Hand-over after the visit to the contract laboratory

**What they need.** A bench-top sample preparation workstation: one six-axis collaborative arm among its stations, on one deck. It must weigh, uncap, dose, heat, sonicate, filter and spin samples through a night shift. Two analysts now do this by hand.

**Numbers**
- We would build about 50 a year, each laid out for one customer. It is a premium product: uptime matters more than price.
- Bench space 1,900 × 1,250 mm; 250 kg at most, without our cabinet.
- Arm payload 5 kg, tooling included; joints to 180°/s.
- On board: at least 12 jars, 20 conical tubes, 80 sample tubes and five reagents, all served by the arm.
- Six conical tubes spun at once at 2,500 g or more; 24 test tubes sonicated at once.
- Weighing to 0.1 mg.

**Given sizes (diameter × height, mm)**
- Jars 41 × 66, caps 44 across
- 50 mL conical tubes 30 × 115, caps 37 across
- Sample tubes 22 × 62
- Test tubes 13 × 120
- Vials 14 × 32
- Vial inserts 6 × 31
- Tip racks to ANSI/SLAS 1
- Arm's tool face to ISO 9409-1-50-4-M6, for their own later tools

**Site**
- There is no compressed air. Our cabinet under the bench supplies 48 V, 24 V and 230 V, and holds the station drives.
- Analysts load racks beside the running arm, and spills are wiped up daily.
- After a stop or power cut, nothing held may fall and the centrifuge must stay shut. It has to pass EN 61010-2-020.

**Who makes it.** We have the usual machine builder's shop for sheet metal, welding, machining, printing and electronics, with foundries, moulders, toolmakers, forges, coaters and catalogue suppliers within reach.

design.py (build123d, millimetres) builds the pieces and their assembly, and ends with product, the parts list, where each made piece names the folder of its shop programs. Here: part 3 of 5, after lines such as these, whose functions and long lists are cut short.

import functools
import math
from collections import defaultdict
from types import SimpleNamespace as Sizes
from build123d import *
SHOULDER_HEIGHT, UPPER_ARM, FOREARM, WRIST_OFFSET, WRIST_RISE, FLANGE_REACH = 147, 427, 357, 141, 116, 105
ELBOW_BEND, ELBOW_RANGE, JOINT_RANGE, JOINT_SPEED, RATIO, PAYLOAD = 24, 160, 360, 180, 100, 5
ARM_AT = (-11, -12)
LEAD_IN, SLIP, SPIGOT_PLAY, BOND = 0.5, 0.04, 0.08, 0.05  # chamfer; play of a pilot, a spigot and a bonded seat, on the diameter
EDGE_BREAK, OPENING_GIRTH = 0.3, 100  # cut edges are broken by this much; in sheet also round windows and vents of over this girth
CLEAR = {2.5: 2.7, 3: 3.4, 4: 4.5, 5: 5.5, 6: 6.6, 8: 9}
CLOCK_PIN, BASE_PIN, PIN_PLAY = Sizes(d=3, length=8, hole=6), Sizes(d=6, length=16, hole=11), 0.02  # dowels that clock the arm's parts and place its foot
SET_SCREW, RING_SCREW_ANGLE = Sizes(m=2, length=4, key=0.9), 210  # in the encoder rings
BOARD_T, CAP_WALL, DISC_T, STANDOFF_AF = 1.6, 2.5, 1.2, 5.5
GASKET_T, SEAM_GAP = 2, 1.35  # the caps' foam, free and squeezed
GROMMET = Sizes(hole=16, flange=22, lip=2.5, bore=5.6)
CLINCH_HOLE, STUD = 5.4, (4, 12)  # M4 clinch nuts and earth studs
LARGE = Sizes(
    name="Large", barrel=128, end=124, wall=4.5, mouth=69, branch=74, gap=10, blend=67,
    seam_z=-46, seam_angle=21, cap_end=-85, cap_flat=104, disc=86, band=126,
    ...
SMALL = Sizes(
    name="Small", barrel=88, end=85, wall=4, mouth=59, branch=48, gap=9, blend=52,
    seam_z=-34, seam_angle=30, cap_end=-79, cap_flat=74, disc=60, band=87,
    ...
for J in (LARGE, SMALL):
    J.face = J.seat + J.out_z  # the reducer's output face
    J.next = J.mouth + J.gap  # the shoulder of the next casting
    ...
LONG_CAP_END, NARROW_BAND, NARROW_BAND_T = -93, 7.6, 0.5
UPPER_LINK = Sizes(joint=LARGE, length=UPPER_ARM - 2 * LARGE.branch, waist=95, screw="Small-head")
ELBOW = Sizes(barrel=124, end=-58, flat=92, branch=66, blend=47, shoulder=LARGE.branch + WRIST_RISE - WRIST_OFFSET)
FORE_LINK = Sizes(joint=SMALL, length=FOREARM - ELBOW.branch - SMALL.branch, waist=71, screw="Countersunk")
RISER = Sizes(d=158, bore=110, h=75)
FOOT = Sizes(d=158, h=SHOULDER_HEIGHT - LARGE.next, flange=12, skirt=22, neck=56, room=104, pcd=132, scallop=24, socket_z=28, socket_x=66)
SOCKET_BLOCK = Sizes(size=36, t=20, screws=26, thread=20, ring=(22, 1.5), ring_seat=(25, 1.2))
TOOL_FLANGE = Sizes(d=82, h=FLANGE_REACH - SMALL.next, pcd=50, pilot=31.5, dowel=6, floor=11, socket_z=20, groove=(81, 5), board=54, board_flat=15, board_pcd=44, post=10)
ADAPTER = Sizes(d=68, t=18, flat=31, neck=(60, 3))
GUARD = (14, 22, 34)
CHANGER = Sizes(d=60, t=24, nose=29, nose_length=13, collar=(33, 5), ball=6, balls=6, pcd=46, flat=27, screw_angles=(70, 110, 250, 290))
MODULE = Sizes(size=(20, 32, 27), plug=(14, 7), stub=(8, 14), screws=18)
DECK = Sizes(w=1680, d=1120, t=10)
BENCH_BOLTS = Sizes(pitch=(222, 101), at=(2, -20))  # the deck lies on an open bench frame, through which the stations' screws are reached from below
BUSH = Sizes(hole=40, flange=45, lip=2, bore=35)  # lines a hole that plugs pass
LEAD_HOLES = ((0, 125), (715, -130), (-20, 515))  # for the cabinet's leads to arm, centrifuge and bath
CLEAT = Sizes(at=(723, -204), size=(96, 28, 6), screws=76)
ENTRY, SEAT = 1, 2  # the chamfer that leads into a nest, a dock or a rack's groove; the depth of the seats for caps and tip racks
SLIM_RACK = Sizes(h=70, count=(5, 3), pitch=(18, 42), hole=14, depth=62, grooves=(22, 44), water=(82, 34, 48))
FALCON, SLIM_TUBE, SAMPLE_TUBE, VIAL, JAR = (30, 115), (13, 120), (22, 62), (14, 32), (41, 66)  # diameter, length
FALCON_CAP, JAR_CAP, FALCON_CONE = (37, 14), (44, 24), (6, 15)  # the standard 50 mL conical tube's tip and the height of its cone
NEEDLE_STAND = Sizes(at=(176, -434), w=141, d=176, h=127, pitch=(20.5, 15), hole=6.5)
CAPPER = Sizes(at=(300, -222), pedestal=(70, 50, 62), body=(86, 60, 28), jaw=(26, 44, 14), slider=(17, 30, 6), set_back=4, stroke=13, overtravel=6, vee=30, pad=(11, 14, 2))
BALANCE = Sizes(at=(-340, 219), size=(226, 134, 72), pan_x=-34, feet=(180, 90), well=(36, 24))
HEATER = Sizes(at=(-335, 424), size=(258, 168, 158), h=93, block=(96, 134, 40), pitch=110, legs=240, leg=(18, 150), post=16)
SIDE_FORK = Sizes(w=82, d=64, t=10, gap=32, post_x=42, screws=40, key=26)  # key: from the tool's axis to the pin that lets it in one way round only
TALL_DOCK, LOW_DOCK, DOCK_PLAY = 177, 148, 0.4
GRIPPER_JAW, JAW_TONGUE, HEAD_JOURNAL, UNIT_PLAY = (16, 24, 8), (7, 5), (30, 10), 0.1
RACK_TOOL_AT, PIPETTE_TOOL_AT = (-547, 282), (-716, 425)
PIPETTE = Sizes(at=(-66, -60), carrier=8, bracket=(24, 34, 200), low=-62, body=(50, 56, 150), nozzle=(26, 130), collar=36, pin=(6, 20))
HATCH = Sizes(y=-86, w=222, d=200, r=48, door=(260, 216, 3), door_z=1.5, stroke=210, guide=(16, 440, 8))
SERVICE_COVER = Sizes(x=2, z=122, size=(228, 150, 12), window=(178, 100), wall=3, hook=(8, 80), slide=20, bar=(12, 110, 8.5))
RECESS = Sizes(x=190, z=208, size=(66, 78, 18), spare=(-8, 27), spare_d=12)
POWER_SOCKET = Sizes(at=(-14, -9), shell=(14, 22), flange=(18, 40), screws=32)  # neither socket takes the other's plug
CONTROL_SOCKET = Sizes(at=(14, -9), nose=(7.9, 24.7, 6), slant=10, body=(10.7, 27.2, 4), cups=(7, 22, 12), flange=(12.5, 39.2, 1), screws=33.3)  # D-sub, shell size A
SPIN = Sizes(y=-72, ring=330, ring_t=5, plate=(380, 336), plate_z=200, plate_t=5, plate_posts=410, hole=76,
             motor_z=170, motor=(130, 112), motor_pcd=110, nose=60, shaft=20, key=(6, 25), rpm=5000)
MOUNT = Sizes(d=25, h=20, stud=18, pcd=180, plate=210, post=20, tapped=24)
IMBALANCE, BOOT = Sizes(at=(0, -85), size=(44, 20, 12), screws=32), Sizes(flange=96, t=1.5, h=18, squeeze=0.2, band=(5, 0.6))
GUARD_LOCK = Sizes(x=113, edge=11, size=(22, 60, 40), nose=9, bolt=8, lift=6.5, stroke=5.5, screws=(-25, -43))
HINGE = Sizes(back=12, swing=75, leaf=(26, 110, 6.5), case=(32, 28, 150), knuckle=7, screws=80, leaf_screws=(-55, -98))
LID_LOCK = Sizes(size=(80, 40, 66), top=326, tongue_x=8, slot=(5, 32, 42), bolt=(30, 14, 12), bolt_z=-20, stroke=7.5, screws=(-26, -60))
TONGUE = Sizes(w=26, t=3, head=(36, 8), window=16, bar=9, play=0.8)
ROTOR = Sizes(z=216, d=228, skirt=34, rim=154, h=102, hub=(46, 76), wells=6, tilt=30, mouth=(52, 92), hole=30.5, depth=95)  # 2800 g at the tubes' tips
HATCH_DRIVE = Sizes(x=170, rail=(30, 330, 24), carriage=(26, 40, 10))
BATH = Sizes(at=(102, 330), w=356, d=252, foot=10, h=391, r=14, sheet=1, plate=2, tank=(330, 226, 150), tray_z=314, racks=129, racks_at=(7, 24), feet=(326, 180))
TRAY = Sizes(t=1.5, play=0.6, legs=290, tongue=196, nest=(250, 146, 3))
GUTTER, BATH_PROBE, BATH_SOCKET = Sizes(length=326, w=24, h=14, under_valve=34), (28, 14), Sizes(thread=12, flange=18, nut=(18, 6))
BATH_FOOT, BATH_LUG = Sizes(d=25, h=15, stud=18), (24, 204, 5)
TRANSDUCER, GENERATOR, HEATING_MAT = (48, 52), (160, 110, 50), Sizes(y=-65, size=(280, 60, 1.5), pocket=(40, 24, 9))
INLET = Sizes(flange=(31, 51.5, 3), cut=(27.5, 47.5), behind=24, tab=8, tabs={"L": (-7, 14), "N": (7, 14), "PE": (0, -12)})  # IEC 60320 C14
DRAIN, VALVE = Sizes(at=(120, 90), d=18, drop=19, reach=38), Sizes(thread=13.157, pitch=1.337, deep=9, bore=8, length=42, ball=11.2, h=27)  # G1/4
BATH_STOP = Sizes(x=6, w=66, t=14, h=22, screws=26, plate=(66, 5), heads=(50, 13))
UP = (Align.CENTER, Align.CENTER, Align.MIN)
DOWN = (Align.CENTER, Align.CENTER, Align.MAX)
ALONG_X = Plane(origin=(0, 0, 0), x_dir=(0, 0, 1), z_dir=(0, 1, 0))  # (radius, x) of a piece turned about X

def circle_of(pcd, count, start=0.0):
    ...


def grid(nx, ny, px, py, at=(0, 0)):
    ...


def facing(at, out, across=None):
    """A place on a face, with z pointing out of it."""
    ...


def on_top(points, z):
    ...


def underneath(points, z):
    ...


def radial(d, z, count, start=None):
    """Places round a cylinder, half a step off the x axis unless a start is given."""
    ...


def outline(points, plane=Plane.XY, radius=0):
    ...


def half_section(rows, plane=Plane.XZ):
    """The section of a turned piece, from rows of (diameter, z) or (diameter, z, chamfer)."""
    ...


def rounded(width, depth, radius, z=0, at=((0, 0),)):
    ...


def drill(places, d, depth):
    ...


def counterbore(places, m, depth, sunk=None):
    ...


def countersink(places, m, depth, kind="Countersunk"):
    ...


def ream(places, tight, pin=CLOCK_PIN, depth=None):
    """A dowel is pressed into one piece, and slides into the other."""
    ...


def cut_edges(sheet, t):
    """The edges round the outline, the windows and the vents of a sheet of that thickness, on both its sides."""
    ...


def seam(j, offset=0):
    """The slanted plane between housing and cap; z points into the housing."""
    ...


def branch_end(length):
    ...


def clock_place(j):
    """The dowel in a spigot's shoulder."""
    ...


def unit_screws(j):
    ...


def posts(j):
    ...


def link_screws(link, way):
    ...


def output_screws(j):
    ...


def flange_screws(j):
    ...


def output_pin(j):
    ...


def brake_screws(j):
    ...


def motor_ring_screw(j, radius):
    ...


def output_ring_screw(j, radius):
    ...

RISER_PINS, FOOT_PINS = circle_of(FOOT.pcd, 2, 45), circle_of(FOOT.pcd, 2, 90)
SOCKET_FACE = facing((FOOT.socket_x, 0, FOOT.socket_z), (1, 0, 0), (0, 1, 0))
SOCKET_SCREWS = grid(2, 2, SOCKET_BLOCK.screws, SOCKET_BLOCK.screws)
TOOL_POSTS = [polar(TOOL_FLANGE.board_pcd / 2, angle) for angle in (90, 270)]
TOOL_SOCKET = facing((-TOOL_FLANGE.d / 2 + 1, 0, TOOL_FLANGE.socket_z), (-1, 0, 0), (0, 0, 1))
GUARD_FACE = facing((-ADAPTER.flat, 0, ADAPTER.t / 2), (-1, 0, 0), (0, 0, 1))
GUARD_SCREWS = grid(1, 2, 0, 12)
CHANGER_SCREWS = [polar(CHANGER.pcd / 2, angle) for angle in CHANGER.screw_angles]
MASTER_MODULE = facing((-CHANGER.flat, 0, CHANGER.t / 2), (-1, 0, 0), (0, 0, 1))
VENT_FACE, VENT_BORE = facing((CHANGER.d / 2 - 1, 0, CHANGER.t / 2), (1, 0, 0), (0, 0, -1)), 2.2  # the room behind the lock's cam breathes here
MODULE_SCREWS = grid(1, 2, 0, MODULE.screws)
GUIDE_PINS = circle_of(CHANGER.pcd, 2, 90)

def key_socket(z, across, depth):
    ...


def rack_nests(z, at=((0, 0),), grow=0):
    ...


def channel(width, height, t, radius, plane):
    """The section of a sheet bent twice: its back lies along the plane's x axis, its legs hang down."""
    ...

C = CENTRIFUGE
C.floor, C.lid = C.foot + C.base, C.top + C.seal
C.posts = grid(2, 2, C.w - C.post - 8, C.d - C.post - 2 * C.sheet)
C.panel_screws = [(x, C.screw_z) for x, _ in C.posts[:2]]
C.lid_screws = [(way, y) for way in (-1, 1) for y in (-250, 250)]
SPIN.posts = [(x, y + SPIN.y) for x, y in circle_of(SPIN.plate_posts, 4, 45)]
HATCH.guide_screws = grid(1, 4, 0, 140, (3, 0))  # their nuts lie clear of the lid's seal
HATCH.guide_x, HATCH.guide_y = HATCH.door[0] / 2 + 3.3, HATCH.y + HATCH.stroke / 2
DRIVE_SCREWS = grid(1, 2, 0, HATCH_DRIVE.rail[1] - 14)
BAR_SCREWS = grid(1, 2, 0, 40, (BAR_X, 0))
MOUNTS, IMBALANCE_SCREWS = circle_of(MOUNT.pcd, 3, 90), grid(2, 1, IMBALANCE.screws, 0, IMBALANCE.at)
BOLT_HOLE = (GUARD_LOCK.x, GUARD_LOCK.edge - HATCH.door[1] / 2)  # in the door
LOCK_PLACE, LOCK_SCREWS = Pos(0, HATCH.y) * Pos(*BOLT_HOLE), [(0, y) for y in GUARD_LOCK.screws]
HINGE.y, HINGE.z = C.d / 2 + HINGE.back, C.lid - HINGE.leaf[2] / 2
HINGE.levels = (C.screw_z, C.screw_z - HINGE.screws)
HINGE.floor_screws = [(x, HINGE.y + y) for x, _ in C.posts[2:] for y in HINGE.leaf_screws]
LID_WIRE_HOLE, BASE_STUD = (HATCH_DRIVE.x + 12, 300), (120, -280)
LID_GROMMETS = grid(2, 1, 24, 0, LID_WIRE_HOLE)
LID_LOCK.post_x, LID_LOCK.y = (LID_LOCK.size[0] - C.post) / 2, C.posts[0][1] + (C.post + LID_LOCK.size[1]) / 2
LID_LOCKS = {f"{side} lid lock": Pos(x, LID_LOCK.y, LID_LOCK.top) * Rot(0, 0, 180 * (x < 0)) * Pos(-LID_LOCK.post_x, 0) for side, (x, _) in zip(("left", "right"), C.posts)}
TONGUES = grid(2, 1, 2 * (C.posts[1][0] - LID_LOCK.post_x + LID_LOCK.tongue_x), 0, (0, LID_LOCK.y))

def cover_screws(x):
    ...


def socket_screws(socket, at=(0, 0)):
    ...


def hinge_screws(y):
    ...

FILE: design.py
def make_lid_tongue():
    """Hangs through the lid's floor by its head, at y = 0, and is welded there. A lid lock's bolt passes through its window."""
    t, (head, high) = TONGUE, TONGUE.head
    sill = LID_LOCK.top + LID_LOCK.bolt_z - LID_LOCK.bolt[2] / 2 - t.play - C.lid - 2
    with BuildPart() as tongue:
        extrude(outline([(-t.w / 2, sill - t.bar), (t.w / 2, sill - t.bar), (t.w / 2, 0), (head / 2, 0), (head / 2, high), (-head / 2, high), (-head / 2, 0), (-t.w / 2, 0)]), amount=t.t / 2, both=True)
        chamfer(tongue.edges().filter_by(Axis.Z).group_by(Axis.Y)[0], 3)
        extrude(rounded(t.window, t.window, 1, at=[(0, sill + t.window / 2)]), amount=t.t, both=True, mode=Mode.SUBTRACT)
    return tongue.part


LATCH_TIP = Pos(LID_LOCK.tongue_x - LID_LOCK.slot[0] / 2 + LID_LOCK.stroke, 0, LID_LOCK.bolt_z)


def make_lid_lock():
    """A spring shoots its bolt through the lid's tongue. Only the coil draws it back, so a power cut leaves the lid locked."""
    k, (w, d, h), (length, wide, high) = LID_LOCK, LID_LOCK.size, LID_LOCK.bolt
    with BuildPart() as lock:
        extrude(rounded(w, d, 2), amount=-h)
        extrude(rounded(*k.slot[:2], 0, at=[(k.tongue_x, 0)]), amount=-k.slot[2], mode=Mode.SUBTRACT)
        chamfer(lock.faces().sort_by(Axis.Z)[-1].inner_wires()[0].edges(), ENTRY)
        with Locations(LATCH_TIP):
            Box(length + k.stroke, wide + UNIT_PLAY, high + UNIT_PLAY, align=(Align.MAX, Align.CENTER, Align.CENTER), mode=Mode.SUBTRACT)
        drill([facing((k.post_x, d / 2, z), (0, 1, 0)) for z in k.screws], CLEAR[5], d)
    return lock.part


def make_lid_bolt():
    """Bevelled like a door's latch: the tongue pushes it back as the lid is pressed shut."""
    length, wide, high = LID_LOCK.bolt
    with BuildPart() as bolt:
        extrude(LATCH_TIP * outline([(-length, -high / 2), (0, -high / 2), (0, 1 - high / 2), (-LID_LOCK.stroke, high / 2), (-length, high / 2)], Plane.XZ), amount=wide / 2, both=True)
    return bolt.part


def bolt_rows(play, drop):
    """The guard lock's bolt as it stands released, or the room that it falls through."""
    g = GUARD_LOCK
    return [(0, g.lift - drop), (g.bolt + play, g.lift - drop, LEAD_IN), (g.bolt + play, 22 - drop), (g.bolt + 4 + play, 22 - drop), (g.bolt + 4 + play, 26), (0, 26)]


def make_guard_lock():
    """The shut door's corner lies in its slot, and a spring drops the bolt through it. Only the coil lifts the bolt, so a power cut leaves the hatch locked."""
    g, (w, d, h) = GUARD_LOCK, GUARD_LOCK.size
    with BuildPart() as lock:
        extrude(rounded(w, d, 2, at=[(0, g.nose - d / 2)]), amount=h)
        extrude(rounded(w, 2 * g.edge + 2, 0, HATCH.door_z - 0.7), amount=HATCH.door[2] + 1.6, mode=Mode.SUBTRACT)
        revolve(half_section(bolt_rows(UNIT_PLAY, g.stroke)), Axis.Z, mode=Mode.SUBTRACT)
        counterbore(on_top(LOCK_SCREWS, h), 4, h, h - 8)
    return lock.part


def make_guard_bolt():
    with BuildPart() as bolt:
        revolve(half_section(bolt_rows(0, 0)), Axis.Z)
    return bolt.part


def hatch_outline(grow=0, z=0):
    return rounded(HATCH.w + 2 * grow, HATCH.d + 2 * grow, HATCH.r + grow, z, [(0, HATCH.y)])


def guide_places():
    return [Pos(0, HATCH.guide_y) * Rot(0, 0, turn) * Pos(HATCH.guide_x, 0) for turn in (0, 180)]


def lid_floor_nuts():
    """On the faces that the clinch nuts stand on."""
    under = [guide * at for guide in guide_places() for at in underneath(HATCH.guide_screws, 0)] + [Pos(HATCH_DRIVE.x, HATCH.guide_y) * at for at in underneath(DRIVE_SCREWS, 0)]
    under += [LOCK_PLACE * at for at in underneath(LOCK_SCREWS, 0)]
    return under + [facing((way * (C.w / 2 - C.sheet - 2), y, 15), (-way, 0, 0)) for way, y in C.lid_screws]


def make_lid_floor():
    w, d, corner = C.w - 2 * C.sheet, C.d - 6, C.bend + 2.5
    with BuildPart() as floor:
        extrude(channel(w, 24, 2, C.bend, Plane.XZ.rotated((0, 180, 0))), amount=d / 2 - corner, both=True)
        extrude(channel(d, 24, 2, C.bend, Plane.YZ.rotated((180, 0, 0))), amount=w / 2 - corner, both=True)
        extrude(rounded(TONGUE.t + 0.2, TONGUE.w + 0.2, 0, at=TONGUES), amount=2, mode=Mode.SUBTRACT)
        extrude(hatch_outline(), amount=2, mode=Mode.SUBTRACT)
        drill(on_top(HINGE.floor_screws, 2), CLEAR[6], 2)
        drill(on_top(LID_GROMMETS, 2), GROMMET.hole, 2)
        drill(lid_floor_nuts(), CLINCH_HOLE, 2)
        chamfer(cut_edges(floor, 2), EDGE_BREAK)
    return floor.part


def make_lid():
    h, corner = C.h - C.lid, C.bend + C.sheet + 0.5
    with BuildPart() as lid:
        extrude(channel(C.w, h, C.sheet, C.bend, Plane.XZ), amount=C.d / 2 - corner, both=True)
        extrude(channel(C.d, h, C.sheet, C.bend, Plane.YZ), amount=C.w / 2 - corner, both=True)
        extrude(hatch_outline(), amount=-C.sheet, mode=Mode.SUBTRACT)
        drill([facing((way * C.w / 2, y, 15 - h), (way, 0, 0)) for way, y in C.lid_screws], CLEAR[4], C.sheet)
        chamfer(cut_edges(lid, C.sheet), EDGE_BREAK)
    return lid.part


def make_hatch_collar():
    """Bonded under the lid; it lines the hatch down to the door."""
    with BuildPart() as collar:
        extrude(hatch_outline(2), amount=C.lid + 3 + HATCH.door_z + HATCH.door[2] + C.sheet - C.h)
        extrude(hatch_outline(10), amount=-2)
        extrude(hatch_outline(), amount=C.lid - C.h, mode=Mode.SUBTRACT)
    return collar.part


def make_door_guide():
    w, d, h = HATCH.guide
    with BuildPart() as guide:
        Box(w, d, h, align=UP)
        with Locations((-w / 2, 0, HATCH.door_z - 0.1)):
            Box(10, d, HATCH.door[2] + 0.6, align=UP, mode=Mode.SUBTRACT)
        drill(on_top(HATCH.guide_screws, h), CLEAR[4], h)
    return guide.part


DOOR_SCREWS = grid(1, 2, 0, 24, (HATCH.door[0] / 2 - 10, 0))


def make_hatch_door():
    with BuildPart() as door:
        extrude(rounded(*HATCH.door[:2], 6), amount=HATCH.door[2])
        drill(on_top(DOOR_SCREWS, HATCH.door[2]), 3, HATCH.door[2])
        drill([Pos(*BOLT_HOLE, HATCH.door[2])], GUARD_LOCK.bolt + 1.5, HATCH.door[2])
    return door.part


def make_hatch_actuator():
    w, d, h = HATCH_DRIVE.rail
    with BuildPart() as rail:
        Box(w, d, h, align=UP)
        with Locations((0, 0, 14)):
            Box(16.1, HATCH.stroke + HATCH_DRIVE.carriage[1], 12.1, mode=Mode.SUBTRACT)
            Box(w, HATCH.stroke + HATCH_DRIVE.carriage[1], 6.4, align=(Align.MAX, Align.CENTER, Align.CENTER), mode=Mode.SUBTRACT)
        counterbore(on_top(DRIVE_SCREWS, h), 4, h, h - 8)
    return rail.part


def make_hatch_carriage():
    """Runs in the actuator; its arm reaches over the guide down to the door."""
    x, door = DOOR_SCREWS[0][0] - HATCH_DRIVE.x, HATCH.door_z + HATCH.door[2]
    with BuildPart() as carriage:
        extrude(outline([(8, 8), (8, 20), (-8, 20), (-8, 17), (x - 4.5, 17), (x - 4.5, door), (x + 4.5, door), (x + 4.5, 11), (-8, 11), (-8, 8)], Plane.XZ), amount=HATCH_DRIVE.carriage[1] / 2, both=True)
        counterbore(on_top([(x, y) for _, y in DOOR_SCREWS], 17), 3, 17, 7 - HATCH.door_z)
    return carriage.part


SPIN.seat, SPIN.top = (ROTOR.z + z - SPIN.motor_z for z in ROTOR.hub)  # the hub's faces, above the motor's flange


def make_spindle_motor():
    d, h = SPIN.motor
    with BuildPart() as motor:
        revolve(half_section([(0, -h), (d - 14, -h, 4), (d - 14, -12), (d, -12), (d, 0), (SPIN.nose, 0), (SPIN.nose, 60), (44, SPIN.seat - 4), (30.1, SPIN.seat - 4),
                              (30.1, -14.9), (61, -14.9), (61, 19.9 - h), (0, 19.9 - h)]), Axis.Z)
        drill(on_top(circle_of(SPIN.motor_pcd, 4), 0), 6, 12)
    return motor.part


def make_spindle():
    top = SPIN.top - 1
    with BuildPart() as spindle:
        revolve(half_section([(0, 20 - SPIN.motor[1]), (60, 20 - SPIN.motor[1]), (60, -15), (30, -15), (30, SPIN.seat), (SPIN.shaft - 0.02, SPIN.seat), (SPIN.shaft - 0.02, top, LEAD_IN), (0, top)]), Axis.Z)
        with Locations((SPIN.shaft / 2 - 0.5, 0, SPIN.seat + 2)):
            Box(SPIN.key[0], SPIN.key[0], SPIN.key[1], align=UP, mode=Mode.SUBTRACT)
        drill([Pos(0, 0, top)], 6, 16)
    return spindle.part


def make_key():
    with BuildPart() as key:
        Box(SPIN.key[0], SPIN.key[0], SPIN.key[1], align=UP)
    return key.part


ROTOR_WELLS = [Rot(0, 0, k * 360 / ROTOR.wells) * Pos(0, *ROTOR.mouth) * Rot(ROTOR.tilt, 0, 0) for k in range(ROTOR.wells)]

def make_rotor():
    """Bought balanced and overspeed-tested. Fixed angle: the tubes lean toward the axis, so the arm draws each straight out through the hatch."""
    r, slope, (tip, cone) = ROTOR, math.tan(math.radians(ROTOR.tilt)), FALCON_CONE
    dish = [(2 * (r.mouth[0] + (z - r.mouth[1]) / slope), z) for z in (r.h, r.hub[1])]
    with BuildPart() as well:  # for the standard 50 mL conical tube, 30 x 115
        revolve(half_section([(0, -r.depth), (tip + r.hole - FALCON[0], -r.depth), (r.hole, cone - r.depth), (r.hole, 3), (0, 3)]), Axis.Z)
    with BuildPart() as rotor:
        revolve(half_section([(SPIN.shaft, r.hub[0], LEAD_IN), (64, r.hub[0]), (140, 0), (r.d, 0, 3), (r.d, r.skirt), (r.rim, r.h), *dish, (SPIN.shaft, r.hub[1])]), Axis.Z)
        with Locations(*ROTOR_WELLS):
            add(well.part, mode=Mode.SUBTRACT)
        Box(SPIN.shaft / 2 + 2.8, SPIN.key[0], r.h, align=(Align.MIN, Align.CENTER, Align.MIN), mode=Mode.SUBTRACT)  # DIN 6885
    return rotor.part


# ================================================================ Ultrasonic bath
BATH.rim_z, BATH.floor, BATH.back = BATH.h - BATH.plate, BATH.foot + BATH.plate, BATH.d / 2 - 2
BATH.tank_z = BATH.rim_z - BATH.tank[2]
GENERATOR_SCREWS = grid(2, 1, GENERATOR[0] + 14, 0)
GENERATOR_FACE, INLET_FACE = facing((20, -BATH.sheet, 75), (0, -1, 0), (1, 0, 0)), facing((-125, 0, 90), (0, 1, 0), (-1, 0, 0))  # on the rear half
STUD_FACE = facing((-125, -BATH.sheet, 30), (0, -1, 0), (1, 0, 0))
CONTROL_FACE = facing((140, 0, 40), (0, 1, 0), (-1, 0, 0))
BATH_RACKS = grid(2, 1, BATH.racks, 0, BATH.racks_at)
DRAIN_MOUTH = facing((0, DRAIN.reach, -DRAIN.drop), (0, 1, 0), (0, 0, 1))
STOP_SCREWS = grid(2, 1, BATH_STOP.heads[0], 0, (0, BATH_STOP.heads[1]))
STOP_FACE = facing((0, -BATH_STOP.t / 2, 0), (0, -1, 0), (1, 0, 0))


def vents(plane, *pattern):
    with BuildSketch(plane) as sketch:
        with Locations(*grid(*pattern)):
            SlotOverall(50, 4)
    return sketch.sketch


def make_bath_half(rear):
    with BuildPart() as half:
        extrude(channel(BATH.w - 4, BATH.back, BATH.sheet, BATH.r - 3, Plane.XY), amount=BATH.rim_z - BATH.floor)
        if rear:
            drill([GENERATOR_FACE * at for at in on_top(GENERATOR_SCREWS, 0)], CLEAR[4], BATH.sheet)
            drill([facing((DRAIN.at[0], 0, BATH.tank_z - DRAIN.drop - BATH.floor), (0, 1, 0))], DRAIN.d + 1, BATH.sheet)
            drill([STUD_FACE], STUD[0], BATH.sheet)
            drill([CONTROL_FACE], BATH_SOCKET.thread + 0.3, BATH.sheet)
            extrude(INLET_FACE * rounded(*INLET.cut, 2), amount=-BATH.sheet, mode=Mode.SUBTRACT)
            extrude(vents(Plane.XZ, 4, 3, 62, 10, (0, 144)), amount=BATH.sheet, mode=Mode.SUBTRACT)
    return half.part


def make_bath_lug():
    with BuildPart() as lug:
        Box(*BATH_LUG, align=UP)
        drill(on_top(grid(1, 2, 0, BATH.feet[1]), BATH_LUG[2]), 6, BATH_LUG[2])
    return lug.part


def make_bath_base():
    """Comes off with the feet, and opens the way to all that is wired."""
    with BuildPart() as base:
        extrude(rounded(BATH.w, BATH.d, BATH.r), amount=BATH.plate)
        drill(on_top(grid(2, 2, *BATH.feet), BATH.plate), CLEAR[6], BATH.plate)
        extrude(vents(Plane.XY, 3, 4, 62, 10, (20, 85)), amount=BATH.plate, mode=Mode.SUBTRACT)
        chamfer(cut_edges(base, BATH.plate), EDGE_BREAK)
    return base.part


def make_bath_stop():
    with BuildPart() as stop:
        Box(BATH_STOP.w, BATH_STOP.t, BATH_STOP.h, align=UP)
        drill(underneath(grid(2, 1, BATH_STOP.screws, 0), 0), 6, 15)
        drill([STOP_FACE * at for at in on_top(STOP_SCREWS, 0)], 4, BATH_STOP.t)
    return stop.part


def make_stop_plate():
    h, t = BATH_STOP.plate
    with BuildPart() as plate:
        extrude(rounded(BATH_STOP.w, h, 2, at=[(0, h / 2)]), amount=t)
        drill(on_top(STOP_SCREWS, t), CLEAR[4], t)
    return plate.part


def make_bath_rim():
    with BuildPart() as rim:
        extrude(rounded(BATH.w, BATH.d, BATH.r), amount=BATH.plate)
        extrude(rounded(BATH.tank[0], BATH.tank[1] - 4, 10), amount=BATH.plate, mode=Mode.SUBTRACT)
        chamfer(cut_edges(rim, BATH.plate), EDGE_BREAK)
    return rim.part


def make_tank_trough():
    w, d, h = BATH.tank
    with BuildPart() as trough:
        extrude(channel(d, h, BATH.sheet, 4, Plane.YZ.rotated((180, 0, 0))), amount=w / 2, both=True)
        drill([Pos(*DRAIN.at, BATH.sheet)], VALVE.bore + 2, BATH.sheet)
    return trough.part


def make_tank_end():
    with BuildPart() as end:
        extrude(rounded(BATH.tank[1] + 6, BATH.tank[2] + 3, 2), amount=BATH.sheet)
    return end.part


def make_bath_tray():
    """Keeps the racks off the tank's floor. Its legs stand between the trough's bends, and its two tongues reach the tank's ends."""
    w, d, _ = BATH.tank
    with BuildPart() as tray:
        extrude(channel(d - 2 * (4 + BATH.sheet), BATH.tray_z - BATH.tank_z - BATH.sheet, TRAY.t, 2, Plane.YZ), amount=TRAY.legs / 2, both=True)
        extrude(rounded(w - TRAY.play, TRAY.tongue, 5), amount=-TRAY.t)
        drill(on_top(grid(7, 4, 38, SLIM_RACK.pitch[1], (0, BATH.racks_at[1] - SLIM_RACK.pitch[1])), 0), 20, TRAY.t)
    return tray.part


def make_bath_nest():
    """Welded on the tray; each window places a rack."""
    w, d, t = TRAY.nest
    with BuildPart() as nest:
        extrude(rounded(w, d, 5, at=[BATH.racks_at]), amount=t)
        extrude(rack_nests(0, BATH_RACKS), amount=t, mode=Mode.SUBTRACT)
    return nest.part


def make_gutter():
    """Welded along the rear wall: leads spilt water to the corners, past vents, inlet and socket. The drain valve is screwed in and out above it."""
    with BuildPart() as gutter:
        extrude(channel(GUTTER.w, GUTTER.h, BATH.sheet, 2, Plane.YZ.rotated((180, 0, 0))), amount=GUTTER.length / 2, both=True)
        chamfer(cut_edges(gutter, BATH.sheet), EDGE_BREAK)
    return gutter.part


def make_bath_probe():
    with BuildPart() as probe:
        Cylinder(BATH_PROBE[0] / 2, BATH_PROBE[1], align=DOWN)
    return probe.part


def make_bath_socket():
    d, flange = BATH_SOCKET.thread, BATH_SOCKET.flange
    with BuildPart() as socket:
        revolve(half_section([(0, -10), (d, -10, LEAD_IN), (d, 0), (flange, 0), (flange, 3), (d, 3), (d, 14, LEAD_IN), (8.4, 14), (8.4, 5), (0, 5)]), Axis.Z)
    return socket.part


def make_socket_nut():
    across, h = BATH_SOCKET.nut
    with BuildPart() as nut:
        extrude(key_socket(0, across, 0), amount=h)
        drill([Pos(0, 0, h)], BATH_SOCKET.thread, h)
    return nut.part


def make_transducer():
    d, h = TRANSDUCER
    with BuildPart() as transducer:
        revolve(half_section([(0, -h), (d - 10, -h, 1), (d - 10, -36), (d - 8, -36), (d - 8, -26), (d - 10, -26), (d - 10, -22), (d, -4), (d, 0), (0, 0)]), Axis.Z)
    return transducer.part


def make_generator():
    with BuildPart() as generator:
        Box(*GENERATOR, align=UP)
        Box(GENERATOR[0] + 28, 40, 2, align=UP)
        drill(on_top(GENERATOR_SCREWS, 2), CLEAR[4], 2)
    return generator.part


def make_heating_mat():
    with BuildPart() as mat:
        Box(*HEATING_MAT.size, align=DOWN)
        Box(*HEATING_MAT.pocket, align=DOWN)  # thermostat and thermal fuse
    return mat.part


def make_inlet():
    (w, h, t), half = INLET.flange, INLET.cut[0] / 2
    with BuildPart() as inlet:
        extrude(rounded(w, h, 2), amount=t)
        extrude(rounded(INLET.cut[0] - 0.4, INLET.cut[1] - 0.4, 2.3), amount=-INLET.behind)
        extrude(rounded(24.6, 16.6, 3, t, [(0, -13.5)]), amount=-16.5, mode=Mode.SUBTRACT)
        extrude(rounded(18, 12.5, 1, t, [(0, 14)]), amount=2.5)  # rocker
        extrude(outline([(-half - 0.8, -1.1), (0.5 - half, -8), (half - 0.5, -8), (half + 0.8, -1.1)], Plane.XZ), amount=4, both=True)  # snaps
        with Locations(*on_top(INLET.tabs.values(), -INLET.behind)):
            Box(0.8, 4.8, INLET.tab, align=DOWN)
    return inlet.part


def make_drain_elbow():
    with BuildPart() as elbow:
        Cylinder(DRAIN.d / 2 + 1, DRAIN.drop + DRAIN.d / 2 + 1, align=DOWN)
        with Locations(DRAIN_MOUTH):
            Cylinder(DRAIN.d / 2, DRAIN.reach, align=DOWN)
        drill([Location()], VALVE.bore + 2, DRAIN.drop + VALVE.bore / 2 + 1)
        drill([DRAIN_MOUTH], VALVE.bore, DRAIN.reach)
        drill([DRAIN_MOUTH], VALVE.thread, VALVE.deep + 1)
    return elbow.part


VALVE_ENDS = Pos(0, 0, VALVE.deep - VALVE.length / 2), Pos(0, 0, VALVE.length / 2)


def make_valve_body():
    v, half = VALVE, VALVE.length / 2
    with BuildPart() as body:
        extrude(key_socket(v.deep - half, 20, 0), amount=v.length - v.deep)
        Cylinder(v.thread / 2, half, align=DOWN)
        revolve(half_section([(0, 0), (10, 0), (10, 16.7), (0, 16.7)], ALONG_X), Axis.X)
        drill(VALVE_ENDS[1:], v.bore, v.length)
        drill(VALVE_ENDS[1:], v.thread, v.deep)
        drill([branch_end(v.h)], 5.1, v.h)
        Sphere(v.ball / 2 + 0.05, rotation=(0, 0, 90), mode=Mode.SUBTRACT)
    return body.part


def make_valve_ball():
    """With its stem and T handle; shut."""
    with BuildPart() as ball:
        Sphere(VALVE.ball / 2, rotation=(0, 0, 180))
        revolve(half_section([(0, 0), (5, 0), (5, 17), (10, 17), (10, VALVE.h), (0, VALVE.h)], ALONG_X), Axis.X)
        extrude(branch_end(VALVE.h) * rounded(5.5, 24, 2), amount=-10)
        drill([facing((0, VALVE.ball, 0), (0, 1, 0))], VALVE.bore, 2 * VALVE.ball)
    return ball.part


# ================================================================ Deck
def make_deck():
    """Each station notes its fixings in DECK_HOLES as it is laid out."""
    with BuildPart() as deck:
        extrude(rounded(DECK.w, DECK.d, 3), amount=DECK.t)
        for m in (6, 8):
            countersink(underneath(DECK_HOLES[m], 0), m, DECK.t)
        drill(on_top(DECK_HOLES[4], DECK.t), 4, DECK.t)
        drill(on_top(DECK_HOLES["cable"], DECK.t), GROMMET.hole, DECK.t)
        drill(on_top(LEAD_HOLES, DECK.t), BUSH.hole, DECK.t)
        ream(on_top(DECK_HOLES["pin"], DECK.t), False, BASE_PIN, DECK.t)
        drill(on_top(DECK_HOLES["foot"], DECK.t), BATH_FOOT.d + 1, BATH_FOOT.h - BATH.foot)
        counterbore(on_top(grid(2, 3, *BENCH_BOLTS.pitch, BENCH_BOLTS.at), DECK.t), 8, DECK.t, 6)
    return deck.part


# ================================================================ Layout, in the order of assembly
PLACES, BODIES, DECK_HOLES = defaultdict(list), defaultdict(list), defaultdict(list)
ORDER, JOINS, JOINTS, STOPS, COUPLES, DRIVES, HOLDERS = [], [], [], [], [], [], {}
ABOVE, BELOW = (0, 0, 1), (0, 0, -1)
TOP = Pos(0, 0, DECK.t)


def point(frame, *at):
    return [round(v, 3) for v in (frame * Pos(*at)).position]


def heading(frame, *way):
    return [round(v, 6) for v in ((frame * Pos(*way)).position - frame.position).normalized()]


def lay(piece, place, body):
    PLACES[piece].append(place)
    BODIES[body].append(f"{piece}-{len(PLACES[piece])}")
    return BODIES[body][-1]


def fit(steps, piece, frame, places=(Location(),), body="deck", way=ABOVE, travel=70, **join):
    """Adds copies that come in from "way", as each copy sees it. join: glue=copy, press=copy, rests=copy and so on."""
    ways, names = defaultdict(list), []
    for place in places:
        names.append(lay(piece, frame * place, body))
        ways[tuple(heading(frame * place, *way))].append(names[-1])
        JOINS.extend([names[-1], other, kind] for kind, others in join.items() for other in others)
    steps.extend({"put": put, "from": list(side), "travel": travel} for side, put in ways.items())
    return names


def fit_unit(steps, frame, parts, way=ABOVE, travel=40):
    """The fixed and the moving parts of a bought unit go in together."""
    names = [lay(piece, frame * (shift[0] if shift else Location()), body) for piece, body, *shift in parts]
    steps.append({"put": names, "from": heading(frame, *way), "travel": travel})
    return names


def screws(steps, kind, m, length, frame, places, body="deck", travel=None):
    return fit(steps, f"{kind} screw M{m}x{length}", frame, places, body, travel=travel or length + 4)


def press_pins(steps, frame, places, into, body="deck"):
    """Clock pins, each half way into the face that its place lies on."""
    return fit(steps, "Clock pin", frame, [place * Pos(0, 0, -CLOCK_PIN.length / 2) for place in places], body, travel=12, press=into)


def bring(steps, name, group, way=ABOVE, travel=40, **more):
    ORDER.append({"group": name, "steps": group})
    steps.append({"put": ["@" + name], "from": list(way), "travel": travel, **more})


def bolt_down(frame, points, m=6, length=20):
    spots = [point(frame, x, y, 0)[:2] for x, y in points]
    DECK_HOLES[m] += spots
    screws(ORDER, "Countersunk", m, length, Location(), underneath(spots, 0))


def screw_down(frame, points, grip, length):
    DECK_HOLES[4] += [point(frame, x, y, 0)[:2] for x, y in points]
    screws(ORDER, "Cap", 4, length, frame, on_top(points, grip), travel=60)


def station(at, turn=0):
    return TOP * Pos(*at) * Rot(0, 0, turn)


# ---- The arm. Its screws, the tools' and the rotor's are set with thread locker.
BASE = station(ARM_AT) * Pos(0, 0, RISER.h)
J1 = BASE * facing((0, 0, SHOULDER_HEIGHT), BELOW, (-1, 0, 0))
J2 = J1 * facing((LARGE.branch + LARGE.next, 0, 0), (-1, 0, 0), BELOW)
J3 = J2 * Pos(UPPER_ARM, 0, 0) * Rot(0, 0, 180)
ELBOW_AT = J3 * Rot(0, 0, -ELBOW_BEND) * facing((0, 0, LARGE.next + ELBOW.shoulder), BELOW, (-1, 0, 0))
J4 = ELBOW_AT * Pos(FOREARM, 0, 0) * Rot(0, 0, 180)
J5 = J4 * facing((0, 0, WRIST_RISE), (-1, 0, 0), BELOW)
J6 = J5 * facing((0, 0, WRIST_RISE), (-1, 0, 0), BELOW)
FLANGE_AT = J6 * Pos(0, 0, SMALL.next)
ADAPTER_AT = J6 * Pos(0, 0, FLANGE_REACH)
MASTER_AT = ADAPTER_AT * Pos(0, 0, ADAPTER.t)
ELBOW_TIE = ELBOW_AT * Pos(22, 0, ELBOW.end + LARGE.wall) * Rot(0, 0, 90)
FOOT_GROMMET = BASE * facing((FOOT.room / 2 - 1.2, 0, FOOT.socket_z), (-1, 0, 0))
TOOL_BOARD_Z = TOOL_FLANGE.h - TOOL_FLANGE.floor - TOOL_FLANGE.post
AXES = [Sizes(name=name, j=j, frame=frame, case=case, out=out, cap=cap, disc=disc, end=end) for name, j, frame, case, out, cap, disc, end in (
    ("J1", LARGE, J1, "shoulder", "deck", "Large cap", "Large cap disc", LARGE.cap_end),
    ("J2", LARGE, J2, "upper arm", "shoulder", "Large cap", "Large cap disc", LARGE.cap_end),
    ("J3", LARGE, J3, "upper arm", "forearm", "Large cap", "Large cap disc", LARGE.cap_end),
    ("J4", SMALL, J4, "forearm", "wrist 1", "Small cap", "Small cap disc", SMALL.cap_end),
    ("J5", SMALL, J5, "wrist 1", "wrist 2", "White small cap", "Small cap disc", SMALL.cap_end),
    ("J6", SMALL, J6, "wrist 2", "flange", "Long cap", "Small cap disc", LONG_CAP_END))]
LINKS = ["deck", "shoulder", "upper arm", "forearm", "wrist 1", "wrist 2", "flange"]


def build_joint(k):
    """Builds a joint on the bench, and returns its last steps."""
    a = AXES[k]
    j, at, size, case, out, fast = a.j, a.frame, a.j.name, a.case, a.out, a.name + " rotor"
    level = lambda z: at * Pos(0, 0, z)
    posed = Rot(0, 0, -ELBOW_BEND * (a.name == "J3"))
    a.output = at * posed
    can, hollow, drive, cup, joint = [], [], [], [], []
    a.can = fit(can, f"{size} motor can", at, body=case)
    a.stator = fit(can, f"{size} stator", level(j.stack_z), body=case, glue=a.can)
    _, output, wave = fit_unit(drive, level(j.seat), [(f"{size} reducer", case), (f"{size} reducer output", out, posed), (f"{size} wave generator", fast)])
    shaft = fit(hollow, f"{size} rotor shaft", at, body=fast)
    rotor = fit(hollow, f"{size} magnet rotor", level(j.stack_z), body=fast, way=BELOW, glue=shaft)  # before the shaft's screws, whose heads it would not pass in the wrist
    _, race = fit_unit(hollow, level(j.tube_bearing_z), [(f"{size} tube bearing inner ring", out), (f"{size} tube bearing outer ring", fast)])
    bring(drive, a.name + " shaft", hollow, heading(at, *BELOW), 70)
    screws(drive, "Cap", j.in_m, j.in_screw, at, underneath(circle_of(j.in_pcd, j.in_n), j.in_heads), fast, 70)
    bring(drive, a.name + " stator", can, heading(at, *BELOW), 100)
    inner, outer = fit_unit(drive, level(j.bearing_z), [(f"{size} bearing inner ring", fast), (f"{size} bearing outer ring", case)], BELOW)
    a.brake, _ = fit_unit(drive, at, [(f"{size} brake", case), (f"{size} brake disc", fast)], BELOW)
    JOINS.extend([[inner, *shaft, "press"], [outer, *a.can, "glue"], [race, *shaft, "glue"]])
    screws(drive, "Cap", j.brake_m, j.brake_screw, at, brake_screws(j), case)
    fit(drive, f"{size} motor encoder ring", at, body=fast, way=BELOW)
    fit(drive, "Set screw M2x4", at, motor_ring_screw(j, j.hub_flat + SET_SCREW.length), fast, travel=20)
    a.tie, = fit(drive, "Tie post", at, underneath([(j.can / 2 - 2.5, 0)], j.can_back), case, glue=a.can)
    a.housing = fit(joint, f"{size} housing", at, body=case)
    press_pins(joint, at * branch_end(j.branch), [clock_place(j)], a.housing, case)
    fit(joint, "Cartridge pin", at * Pos(j.unit_pcd / 2, 0, j.ledge - CLOCK_PIN.length / 2), body=case, press=a.housing)
    bring(joint, a.name + " cartridge", drive, heading(at, *ABOVE), 140)
    screws(joint, "Cap", j.unit_m, j.unit_screw, at, on_top(unit_screws(j), j.seat + j.unit_t), case, 55)
    fit(joint, f"{size} lip seal", level(j.seal_z), body=case, press=a.housing)  # drawn as it sits, with rim and lip squeezed
    flange = fit(cup, f"{size} output flange", a.output, body=out)
    press_pins(cup, a.output, underneath([output_pin(j)], j.face), flange, out)
    tube = fit(cup, f"{size} cable tube", at, body=out, way=BELOW, glue=flange)
    bring(joint, a.name + " output", cup, heading(at, *ABOVE), 150)
    screws(joint, "Cap", j.unit_m, j.out_screw, a.output, output_screws(j), out, 30)
    a.anchor = fit(joint, f"{size} cable anchor", a.output * Pos(0, 0, j.floor), body=out, glue=tube)
    fit(joint, f"{size} output encoder ring", at, body=out, way=BELOW)
    fit(joint, "Set screw M2x4", at, output_ring_screw(j, j.ring_seat / 2 + SET_SCREW.length), out, travel=30)
    fit(joint, f"Standoff {j.post}", at, underneath(posts(j), j.can_back), case)
    a.board = fit(joint, f"{size} drive board", at, underneath([(0, 0)], j.board_z), case)
    fit(joint, f"Standoff {j.top_post}", at, underneath(posts(j), j.board_z - BOARD_T), case)
    a.last, = fit(joint, f"{size} cable stay", at, underneath(posts(j)[1:2], j.board_z - BOARD_T), case)
    # The arm's own ranges; in the cell, the controller also keeps it clear of the stations.
    reach = [ELBOW_BEND - ELBOW_RANGE, ELBOW_BEND + ELBOW_RANGE] if a.name == "J3" else [-JOINT_RANGE, JOINT_RANGE]
    hinge = {"type": "hinge", "at": point(at, 0, 0, 0), "axis": heading(at, 0, 0, 1 if case == LINKS[k] else -1)}
    JOINTS.extend([{"name": a.name, "on": LINKS[k], "moves": LINKS[k + 1], "range": reach, **hinge}, {"name": fast, "on": case, "moves": fast, **hinge}])
    COUPLES.append({"follows": fast, "drive": a.name, "ratio": -RATIO if case == LINKS[k] else RATIO, "between": [wave, output], "unit": True})
    # At full reach with the payload, J2 holds 127 N m of its 140 (204 to speed up), J3 52, and J4 11 of its 14 (36).
    DRIVES.append({"joint": a.name, "by": a.stator + rotor, "rated": j.rated, "peak": j.peak, "speed": JOINT_SPEED, "brake": True})
    return joint


def add_joint(k, way):
    bring(ORDER, AXES[k].name + " joint", build_joint(k), heading(AXES[k].frame, *way))


def close_output(k):
    a = AXES[k]
    return screws(ORDER, "Countersunk", a.j.radial_m, a.j.radial_length, a.output, flange_screws(a.j), a.out)[-1]


def close_link(link, frame, way, body):
    return screws(ORDER, link.screw, link.joint.radial_m, link.joint.radial_length + 2, frame, link_screws(link, way), body)[-1]


def stretch_on(piece, place, body, seat):
    ORDER.append({"put": [lay(piece, place, body)], "in_place": "opened"})
    JOINS.append([BODIES[body][-1], seat, "press"])  # a rubber band that holds by its own stretch


def build_tool_end():
    steps, changer, adapter, body = [], [], [], "flange"
    master = fit(changer, "Changer master", MASTER_AT, body=body)
    fit(changer, "Guide pin", MASTER_AT, on_top(GUIDE_PINS, CHANGER.t - 7), body, press=master)
    fit(changer, "Ball lock", MASTER_AT, body=body, way=BELOW, press=master)
    # The balls come caged in the lock and fall back as it goes in; they are drawn locked, so they have a step of their own
    fit(changer, "Lock ball", MASTER_AT, radial(CHANGER.nose - 2, CHANGER.t + 7, CHANGER.balls, 0), body, travel=20)
    fit(changer, "Port elbow", MASTER_AT * VENT_FACE, body=body)
    fit(changer, "Pin module", MASTER_AT * MASTER_MODULE, body=body)
    screws(changer, "Cap", 3, 25, MASTER_AT * MASTER_MODULE, on_top(MODULE_SCREWS, MODULE.size[2] - 7), body)
    flange = fit(steps, "Tool flange", FLANGE_AT, body=body)
    press_pins(steps, FLANGE_AT * Rot(0, 180, 0), [clock_place(SMALL)], flange, body)
    fit(steps, "Tool socket", FLANGE_AT * TOOL_SOCKET, body=body)
    plate = fit(adapter, "Adapter", ADAPTER_AT, body=body)
    fit(adapter, "Flange dowel", ADAPTER_AT * Pos(TOOL_FLANGE.pcd / 2, 0, -6), body=body, way=BELOW, press=plate)
    press_pins(adapter, MASTER_AT, [Pos(CHANGER.pcd / 2, 0)], plate, body)
    bring(steps, "adapter", adapter, heading(J6, *ABOVE))
    screws(steps, "Cap", 6, 20, ADAPTER_AT, on_top(circle_of(TOOL_FLANGE.pcd, 4, 45), ADAPTER.t - 7), body, 35)
    fit(steps, "Plug guard", ADAPTER_AT * GUARD_FACE, body=body)
    screws(steps, "Cap", 3, 30, ADAPTER_AT * GUARD_FACE, on_top(GUARD_SCREWS, GUARD[2] - 9), body, 45)
    bring(steps, "changer", changer, heading(J6, *ABOVE))
    screws(steps, "Cap", 4, 25, MASTER_AT, on_top(CHANGER_SCREWS, CHANGER.t - 6), body, 45)
    fit(steps, f"Standoff {TOOL_FLANGE.post}", FLANGE_AT, underneath(TOOL_POSTS, TOOL_FLANGE.h - TOOL_FLANGE.floor), body)
    fit(steps, "Tool board", FLANGE_AT, underneath([(0, 0)], TOOL_BOARD_Z), body)
    screws(steps, "Button", 3, 8, FLANGE_AT, underneath(TOOL_POSTS, TOOL_BOARD_Z - BOARD_T), body, 35)
    bring(ORDER, "tool end", steps, heading(J6, *ABOVE))


def build_arm():
    riser, sunk = [], BASE_PIN.length / 2
    ring = fit(riser, "Riser", station(ARM_AT))
    fit(riser, "Base pin", station(ARM_AT), underneath(RISER_PINS, sunk) + on_top(FOOT_PINS, RISER.h - sunk), travel=20, press=ring)
    bring(ORDER, "riser", riser)
    DECK_HOLES["pin"] += [point(station(ARM_AT), x, y, 0)[:2] for x, y in RISER_PINS]
    bolt_down(station(ARM_AT), circle_of(FOOT.pcd, 4), 8, 25)
    foot = []
    body = fit(foot, "Foot", BASE)
    press_pins(foot, BASE * Pos(0, 0, FOOT.h), [clock_place(LARGE)], body)
    HOLDERS["foot"], = fit(foot, "Grommet", FOOT_GROMMET, press=body)
    foot[-1] = {"put": [HOLDERS["foot"]], "path": [[-20, 0, 0], [0, 0, -50]]}
    fit(foot, "Socket O-ring", BASE * SOCKET_FACE * Pos(0, 0, SOCKET_BLOCK.ring_seat[1] / 2))
    fit(foot, "Socket block", BASE * SOCKET_FACE)
    screws(foot, "Cap", 3, 20, BASE * SOCKET_FACE, on_top(SOCKET_SCREWS, SOCKET_BLOCK.t - 6), travel=30)
    fit(foot, "Arm socket", BASE * SOCKET_FACE * Pos(0, 0, SOCKET_BLOCK.t))
    bring(ORDER, "foot", foot)
    screws(ORDER, "Cap", 8, 30, BASE, on_top(circle_of(FOOT.pcd, 4, 45), FOOT.flange), travel=100)
    upper, fore = J2 * branch_end(UPPER_ARM / 2), ELBOW_AT * branch_end(ELBOW.branch + FORE_LINK.length / 2)
    for k in (0, 1):
        add_joint(k, BELOW)
        AXES[k].joined = close_output(k)
    fit(ORDER, "Upper arm link", upper, body="upper arm")
    close_link(UPPER_LINK, upper, -1, "upper arm")
    add_joint(2, (-1, 0, 0))
    AXES[2].joined = close_link(UPPER_LINK, upper, 1, "upper arm")
    elbow = []
    casting = fit(elbow, "Elbow", ELBOW_AT, body="forearm")
    press_pins(elbow, ELBOW_AT, [Pos(0, 0, ELBOW.shoulder) * clock_place(LARGE), branch_end(ELBOW.branch) * clock_place(SMALL)], casting, "forearm")
    HOLDERS["elbow"], = fit(elbow, "Tie post", ELBOW_TIE, body="forearm", travel=120, glue=casting)
    bring(ORDER, "elbow", elbow, heading(ELBOW_AT, *BELOW))
    close_output(2)
    fit(ORDER, "Forearm link", fore, body="forearm")
    close_link(FORE_LINK, fore, -1, "forearm")
    add_joint(3, (-1, 0, 0))
    AXES[3].joined = close_link(FORE_LINK, fore, 1, "forearm")
    for k in (4, 5):
        add_joint(k, (-1, 0, 0))
        AXES[k].joined = close_output(k - 1)
    build_tool_end()
    AXES[5].closed = close_output(5)
    for k, a in enumerate(AXES):
        fit(ORDER, f"{a.j.name} cap gasket", a.frame * seam(a.j, -GASKET_T).location, body=a.case, way=heading(Rot(0, -a.j.seam_angle, 0), *BELOW), glue=a.housing)
        cap = fit(ORDER, a.cap, a.frame, body=a.case, way=BELOW)
        screws(ORDER, "Button", 3, 8, a.frame, underneath(posts(a.j), a.j.post_end - 2.5), a.case, 35)
        fit(ORDER, a.disc, a.frame * Pos(0, 0, a.end), body=a.case, way=BELOW, travel=20, glue=cap)  # by a film that peels off
        stretch_on(f"{a.j.name} band", a.frame * Pos(0, 0, a.j.mouth + 0.3), a.out, f"{a.j.name} output flange-{k % 3 + 1}")
    for name, link, frame, body in (("Upper arm", UPPER_LINK, upper, "upper arm"), ("Forearm", FORE_LINK, fore, "forearm")):
        for way in (-1, 1):
            stretch_on(f"{name} band", frame * Pos(0, 0, way * (link.length / 2 - link.joint.radial_at) - NARROW_BAND / 2), body, f"{name} link-1")


# ---- The stations
CENTRIFUGE_AT, BATH_AT = station(C.at), station(BATH.at)
FRONT_PANEL = CENTRIFUGE_AT * facing((0, C.sheet - C.d / 2, 0), (0, -1, 0), (1, 0, 0))
SOCKET_WALL = FRONT_PANEL * Pos(RECESS.x, RECESS.z, -RECESS.size[2] - 3)
CONTROL_AT = SOCKET_WALL * Pos(*CONTROL_SOCKET.at, 3)
MOTOR_AT, BOWL_AT = (CENTRIFUGE_AT * Pos(0, SPIN.y, z) for z in (SPIN.motor_z, SPIN.plate_z))
ROTOR_AT = CENTRIFUGE_AT * Pos(0, SPIN.y, ROTOR.z)
COVER_AT = FRONT_PANEL * Pos(SERVICE_COVER.x, SERVICE_COVER.z, C.sheet)
LID_FLOOR = CENTRIFUGE_AT * Pos(0, 0, C.lid + 2)
ACTUATOR_AT = LID_FLOOR * Pos(HATCH_DRIVE.x, HATCH.guide_y)
CAPPER_AT = station(CAPPER.at) * Pos(0, 0, CAPPER.pedestal[2])
PIPETTE_AT = station(PIPETTE_TOOL_AT) * Pos(*PIPETTE.at, TALL_DOCK + SIDE_FORK.t)
CAPPER_PLUG_X = -20
CABLE_DROPS = {"capper": station(CAPPER.at) * Pos(CAPPER_PLUG_X, 92), "heater": station(HEATER.at) * Pos(0, 60), "heater data": station(HEATER.at) * Pos(60, 60),
               "balance": station(BALANCE.at), "feed": station(NEEDLE_STAND.at) * Pos(0, 120), "drain": station(NEEDLE_STAND.at) * Pos(0, 150)}
NOZZLE_AT = station(NEEDLE_STAND.at) * Pos(0, -NEEDLE_STAND.d / 4, NEEDLE_STAND.h)
BOWL_TIE = BOWL_AT * facing((176, -100, 0), BELOW, (1, 0, 0))
LOCK_TIES = {name: BOWL_AT * facing((x, y, 0), BELOW, (0, 1, 0)) for name, (x, y) in zip(("left tie", "right tie"), grid(2, 1, 140, 0, (0, -158)))}
LID_TIES = {f"lid tie {k}": LID_FLOOR * Pos(*at) for k, at in enumerate(grid(1, 3, 0, 130, (210, 0)), 1)}
BASE_TIES = {"rear tie": CENTRIFUGE_AT * Pos(200, 130, C.floor), "front tie": CENTRIFUGE_AT * Pos(215, -110, C.floor)}
BATH_BACK = BATH_AT * Pos(0, BATH.back, BATH.floor)
VALVE_AT = BATH_AT * Pos(*DRAIN.at, BATH.tank_z) * DRAIN_MOUTH * Pos(0, 0, VALVE.length / 2 - VALVE.deep)
EARTH_STUDS = {"centrifuge": CENTRIFUGE_AT * Pos(*BASE_STUD, C.floor), "bath": BATH_BACK * STUD_FACE}
TOOL_LEADS = []


def earth_stud(steps, name, sheet, t):
    HOLDERS[name], = fit(steps, "Earth stud", EARTH_STUDS[name] * Pos(0, 0, -t), way=BELOW, travel=20, press=sheet)
    fit(steps, "Lock nut", EARTH_STUDS[name] * Pos(0, 0, 1), travel=20)  # goes on after the wire's ring; listed with its stud


def build_drive(steps):
    """The motor on its mounts, the chamber over its nose, and the rotor."""
    drive, bowl, plate = [], [], MOTOR_AT * Pos(0, 0, SPIN.plate_t)
    fit(steps, "Motor mount", MOTOR_AT, on_top(MOUNTS, -MOUNT.h), travel=25)
    fit(drive, "Motor plate", MOTOR_AT)
    motor = fit_unit(drive, MOTOR_AT, [("Spindle motor", "deck"), ("Spindle", "rotor")], BELOW, 140)
    screws(drive, "Cap", 6, 16, plate, on_top(circle_of(SPIN.motor_pcd, 4), 0))
    fit(drive, "Imbalance switch", plate)
    screws(drive, "Cap", 4, 16, plate, on_top(IMBALANCE_SCREWS, IMBALANCE.size[2]))
    bring(steps, "spindle drive", drive, travel=300)
    screws(steps, "Cap", 6, 10, plate, on_top(MOUNTS, 0))
    floor = fit(bowl, "Bowl floor", BOWL_AT)
    fit(bowl, "Guard ring", BOWL_AT * Pos(0, 0, SPIN.plate_t), weld=floor)
    for name, place in {"bowl": BOWL_TIE, **LOCK_TIES}.items():
        HOLDERS[name], = fit(bowl, "Tie post", place, glue=floor)
    bring(steps, "bowl", bowl, travel=300)
    screws(steps, "Cap", 6, 16, CENTRIFUGE_AT, on_top(SPIN.posts, SPIN.plate_z + SPIN.plate_t))
    boot = fit(steps, "Motor boot", BOWL_AT * Pos(0, 0, SPIN.plate_t), travel=130, glue=floor)
    fit(steps, "Boot clamp", BOWL_AT * Pos(0, 0, SPIN.plate_t + BOOT.h - BOOT.band[0]), travel=100, clamp=boot)
    fit(steps, "Rotor key", MOTOR_AT * Pos(SPIN.shaft / 2 - 0.5, 0, SPIN.seat + 2), body="rotor", way=(1, 0, 0), travel=20)
    fit(steps, "Rotor", ROTOR_AT, body="rotor", travel=130)
    JOINTS.append({"name": "spindle", "type": "hinge", "on": "deck", "moves": "rotor", "at": point(ROTOR_AT, 0, 0, 0), "axis": ABOVE})
    DRIVES.append({"joint": "spindle", "by": motor, "rated": 1.4, "peak": 7, "speed": 6 * SPIN.rpm, "brake": False})
    fit(steps, "Rotor washer", MOTOR_AT * Pos(0, 0, SPIN.top), body="rotor")
    screws(steps, "Cap", 6, 16, MOTOR_AT, [Pos(0, 0, SPIN.top + 3)], "rotor")

def fit_lid_locks(steps):
    """Gives each bolt with the move that draws it back."""
    k, bolts = LID_LOCK, {}
    for (name, place), (x, _) in zip(LID_LOCKS.items(), C.posts):
        lock = CENTRIFUGE_AT * place
        unit = fit_unit(steps, lock, [("Lid lock", "deck"), ("Lid lock bolt", name)])
        screws(steps, "Cap", 5, 50, CENTRIFUGE_AT, [facing((x, k.y + k.size[1] / 2, k.top + z), (0, 1, 0)) for z in k.screws])
        JOINTS.append({"name": name, "type": "slide", "on": "deck", "moves": name, "at": point(lock * LATCH_TIP, 0, 0, 0), "axis": heading(lock, -1, 0, 0), "range": [0, k.stroke]})
        STOPS.extend({"joint": name, "at": end, "between": unit} for end in (0, k.stroke))
        DRIVES.append({"joint": name, "by": unit, "rated": 20, "peak": 20, "speed": 100, "brake": False})
        bolts[unit[1]] = [k.stroke * v for v in heading(lock, -1, 0, 0)]
    return bolts


def build_lid(steps, bolts):
    """The lid carries door, actuator and guard lock. For cleaning, its two locks are released and it swings up on its hinges; a push of 70 N latches it again."""
    at, tray, lid, body = CENTRIFUGE_AT, [], [], "lid"
    for x, _ in C.posts[2:]:
        pivot = at * Pos(x, HINGE.y, HINGE.z)
        hinge = fit_unit(steps, pivot, [("Lid hinge", "deck"), ("Lid hinge leaf", body)])
        screws(steps, "Cap", 5, 20, pivot, hinge_screws(8 - HINGE.back), travel=45)
    floor = fit(tray, "Lid floor", at * Pos(0, 0, C.lid), body=body)
    fit(tray, "Clinch nut", at * Pos(0, 0, C.lid), lid_floor_nuts(), body, travel=10, press=floor)
    fit(tray, "Lid tongue", LID_FLOOR, [facing((x, y, 0), (1, 0, 0), (0, 1, 0)) for x, y in TONGUES], body, way=(0, 1, 0), weld=floor)
    bring(steps, "lid floor", tray, travel=70, aside=bolts)
    screws(steps, "Cap", 6, 8, LID_FLOOR, on_top(HINGE.floor_screws, 0), body)
    HOLDERS["hatch"], HOLDERS["lock"] = fit(steps, "Grommet", LID_FLOOR, on_top(LID_GROMMETS, 0), body, press=floor)
    for name, place in LID_TIES.items():
        HOLDERS[name], = fit(steps, "Tie post", place, body=body, glue=floor)
    door, lock = LID_FLOOR * Pos(0, HATCH.y + HATCH.stroke, HATCH.door_z), LID_FLOOR * LOCK_PLACE
    for second, guide in enumerate(guide_places()):
        if second:
            fit(steps, "Hatch door", door, body="door", way=(-1, 0, 0), travel=20)
        fit(steps, "Door guide", LID_FLOOR * guide, body=body, way=(1, 0, 0), travel=20)
        screws(steps, "Button", 4, 12, LID_FLOOR * guide, on_top(HATCH.guide_screws, HATCH.guide[2]), body)
    actuator = fit_unit(steps, ACTUATOR_AT, [("Hatch actuator", body), ("Hatch carriage", "door", Pos(0, HATCH.stroke / 2))])
    screws(steps, "Cap", 4, 12, ACTUATOR_AT, on_top(DRIVE_SCREWS, 8), body, 30)
    screws(steps, "Cap", 3, 10, door, on_top(DOOR_SCREWS, 10), "door", 25)
    STOPS.extend({"joint": "hatch", "at": end, "between": actuator} for end in (0, HATCH.stroke))
    solenoid = fit_unit(steps, lock, [("Guard lock", body), ("Guard lock bolt", "bolt")])
    screws(steps, "Cap", 4, 12, lock, on_top(LOCK_SCREWS, 8), body, 50)
    STOPS.extend({"joint": "hatch lock", "at": end, "between": solenoid} for end in (0, GUARD_LOCK.stroke))
    top = fit(lid, "Lid", at * Pos(0, 0, C.h), body=body)
    fit(lid, "Hatch collar", at * Pos(0, 0, C.h - C.sheet), body=body, way=BELOW, glue=top)
    bring(steps, "lid", lid, travel=70)
    screws(steps, "Button", 4, 8, at, [facing((way * C.w / 2, y, C.lid + 15), (way, 0, 0)) for way, y in C.lid_screws], body)
    JOINTS.extend([
        {"name": "lid", "type": "hinge", "on": "deck", "moves": body, "at": point(at, 0, HINGE.y, HINGE.z), "axis": [-1, 0, 0], "range": [0, HINGE.swing],
         "after": dict.fromkeys(LID_LOCKS, LID_LOCK.stroke), "holds_by": hinge},
        {"name": "hatch", "type": "slide", "on": body, "moves": "door", "at": point(door, 0, 0, 0), "axis": [0, -1, 0], "range": [0, HATCH.stroke]},
        {"name": "hatch lock", "type": "slide", "on": body, "moves": "bolt", "at": point(lock, 0, 0, 0), "axis": BELOW, "range": [0, GUARD_LOCK.stroke], "after": {"hatch": HATCH.stroke}}])
    STOPS.extend({"joint": "lid", "at": end, "between": hinge} for end in (0, HINGE.swing))
    DRIVES.extend([{"joint": "hatch", "by": actuator, "rated": 40, "peak": 60, "speed": 100, "brake": False},
                   {"joint": "hatch lock", "by": solenoid, "rated": 8, "peak": 8, "speed": 100, "brake": False}])


def build_centrifuge():
    at, steps, shell, front = CENTRIFUGE_AT, [], [], []
    motor_posts, squeeze = [(x, y + SPIN.y) for x, y in MOUNTS], 0.45 * (C.foam - C.seal)
    base = fit(steps, "Centrifuge base", at * Pos(0, 0, C.foot))
    earth_stud(steps, "centrifuge", base, C.base)  # the coat is masked at the screws, so the posts earth the panels
    for name, place in BASE_TIES.items():
        HOLDERS[name], = fit(steps, "Tie post", place, glue=base)
    fit(steps, "Centrifuge foot", at, on_top(grid(2, 2, *C.feet), 0), way=BELOW)
    screws(steps, "Cap", 8, 12, at, on_top(grid(2, 2, *C.feet), C.floor))
    fit(steps, "Corner post", at, [Pos(x, y, C.floor) * Rot(0, 0, 180 * (y > 0)) for x, y in C.posts])
    fit(steps, "Bowl post", at, on_top(SPIN.posts, C.floor))
    fit(steps, "Motor post", at, on_top(motor_posts, C.floor))
    screws(steps, "Cap", 6, 16, at, underneath(C.posts + SPIN.posts + motor_posts, C.foot))
    bolts = fit_lid_locks(steps)
    build_drive(steps)
    case = fit(shell, "Centrifuge case", at * Pos(0, 0, C.top))
    fit(shell, "Cable bush", at * Pos(*LID_WIRE_HOLE, C.top), press=case)
    fit(shell, "Bowl gasket", at * Pos(0, SPIN.y, C.top - C.sheet - C.foam + squeeze), way=BELOW, glue=case)
    bring(steps, "case", shell, travel=320)
    screws(steps, "Button", 6, 12, at, on_top(C.posts, C.top))
    fit(steps, "Lid seal", at * Pos(0, SPIN.y, C.top - squeeze), glue=case)
    fit(steps, "Rear panel", at * facing((0, C.d / 2 - C.sheet, 0), (0, 1, 0), (-1, 0, 0)))
    build_lid(steps, bolts)
    panel = fit(front, "Front panel", FRONT_PANEL)
    fit(front, "Cover bar", COVER_AT)
    screws(front, "Button", 4, 8, COVER_AT, underneath(BAR_SCREWS, -C.sheet))
    well = fit(front, "Socket well", FRONT_PANEL * Pos(RECESS.x, RECESS.z), way=BELOW, glue=panel)
    fit(front, "Blanking plug", SOCKET_WALL * Pos(*RECESS.spare, 3), press=well)
    fit(front, "Panel socket", SOCKET_WALL * Pos(*POWER_SOCKET.at), way=BELOW)
    screws(front, "Button", 3, 8, SOCKET_WALL, on_top(socket_screws(POWER_SOCKET, POWER_SOCKET.at), 3), travel=30)
    fit(front, "Control socket", CONTROL_AT)
    fit(front, "Jack post", CONTROL_AT, on_top(socket_screws(CONTROL_SOCKET), 0), travel=30)
    fit(front, "Jack post nut", CONTROL_AT, underneath(socket_screws(CONTROL_SOCKET), -3), travel=20)
    bring(steps, "front panel", front, (0, -1, 0), 60)  # last, so that its sockets are wired while it is held in front of the case
    screws(steps, "Button", 5, 10, FRONT_PANEL, on_top(C.panel_screws, C.sheet))
    bring(ORDER, "centrifuge", steps)
    bolt_down(at, grid(2, 2, *C.feet), 8, 16)
    fit(ORDER, "Cleat", station(CLEAT.at))
    screw_down(station(CLEAT.at), grid(2, 1, CLEAT.screws, 0), CLEAT.size[2], 12)
    for k, well in enumerate(ROTOR_WELLS):
        tube, foot = [], ROTOR_AT * well * Pos(0, 0, -ROTOR.depth)
        fit(tube, "Falcon tube", foot, body="rotor")
        fit(tube, "Falcon cap", foot * Pos(0, 0, FALCON[1]), body="rotor", travel=26)
        bring(ORDER, f"rotor tube {k + 1}", tube, heading(foot, *ABOVE), 200)


def fit_service_cover():
    ORDER.append({"put": [lay("Service cover", COVER_AT, "deck")], "path": [[SERVICE_COVER.slide, 0, 0], [0, -10, 0], [0, 0, C.h]]})
    screws(ORDER, "Button", 4, 12, COVER_AT, cover_screws(SERVICE_COVER.size[0] / 2))
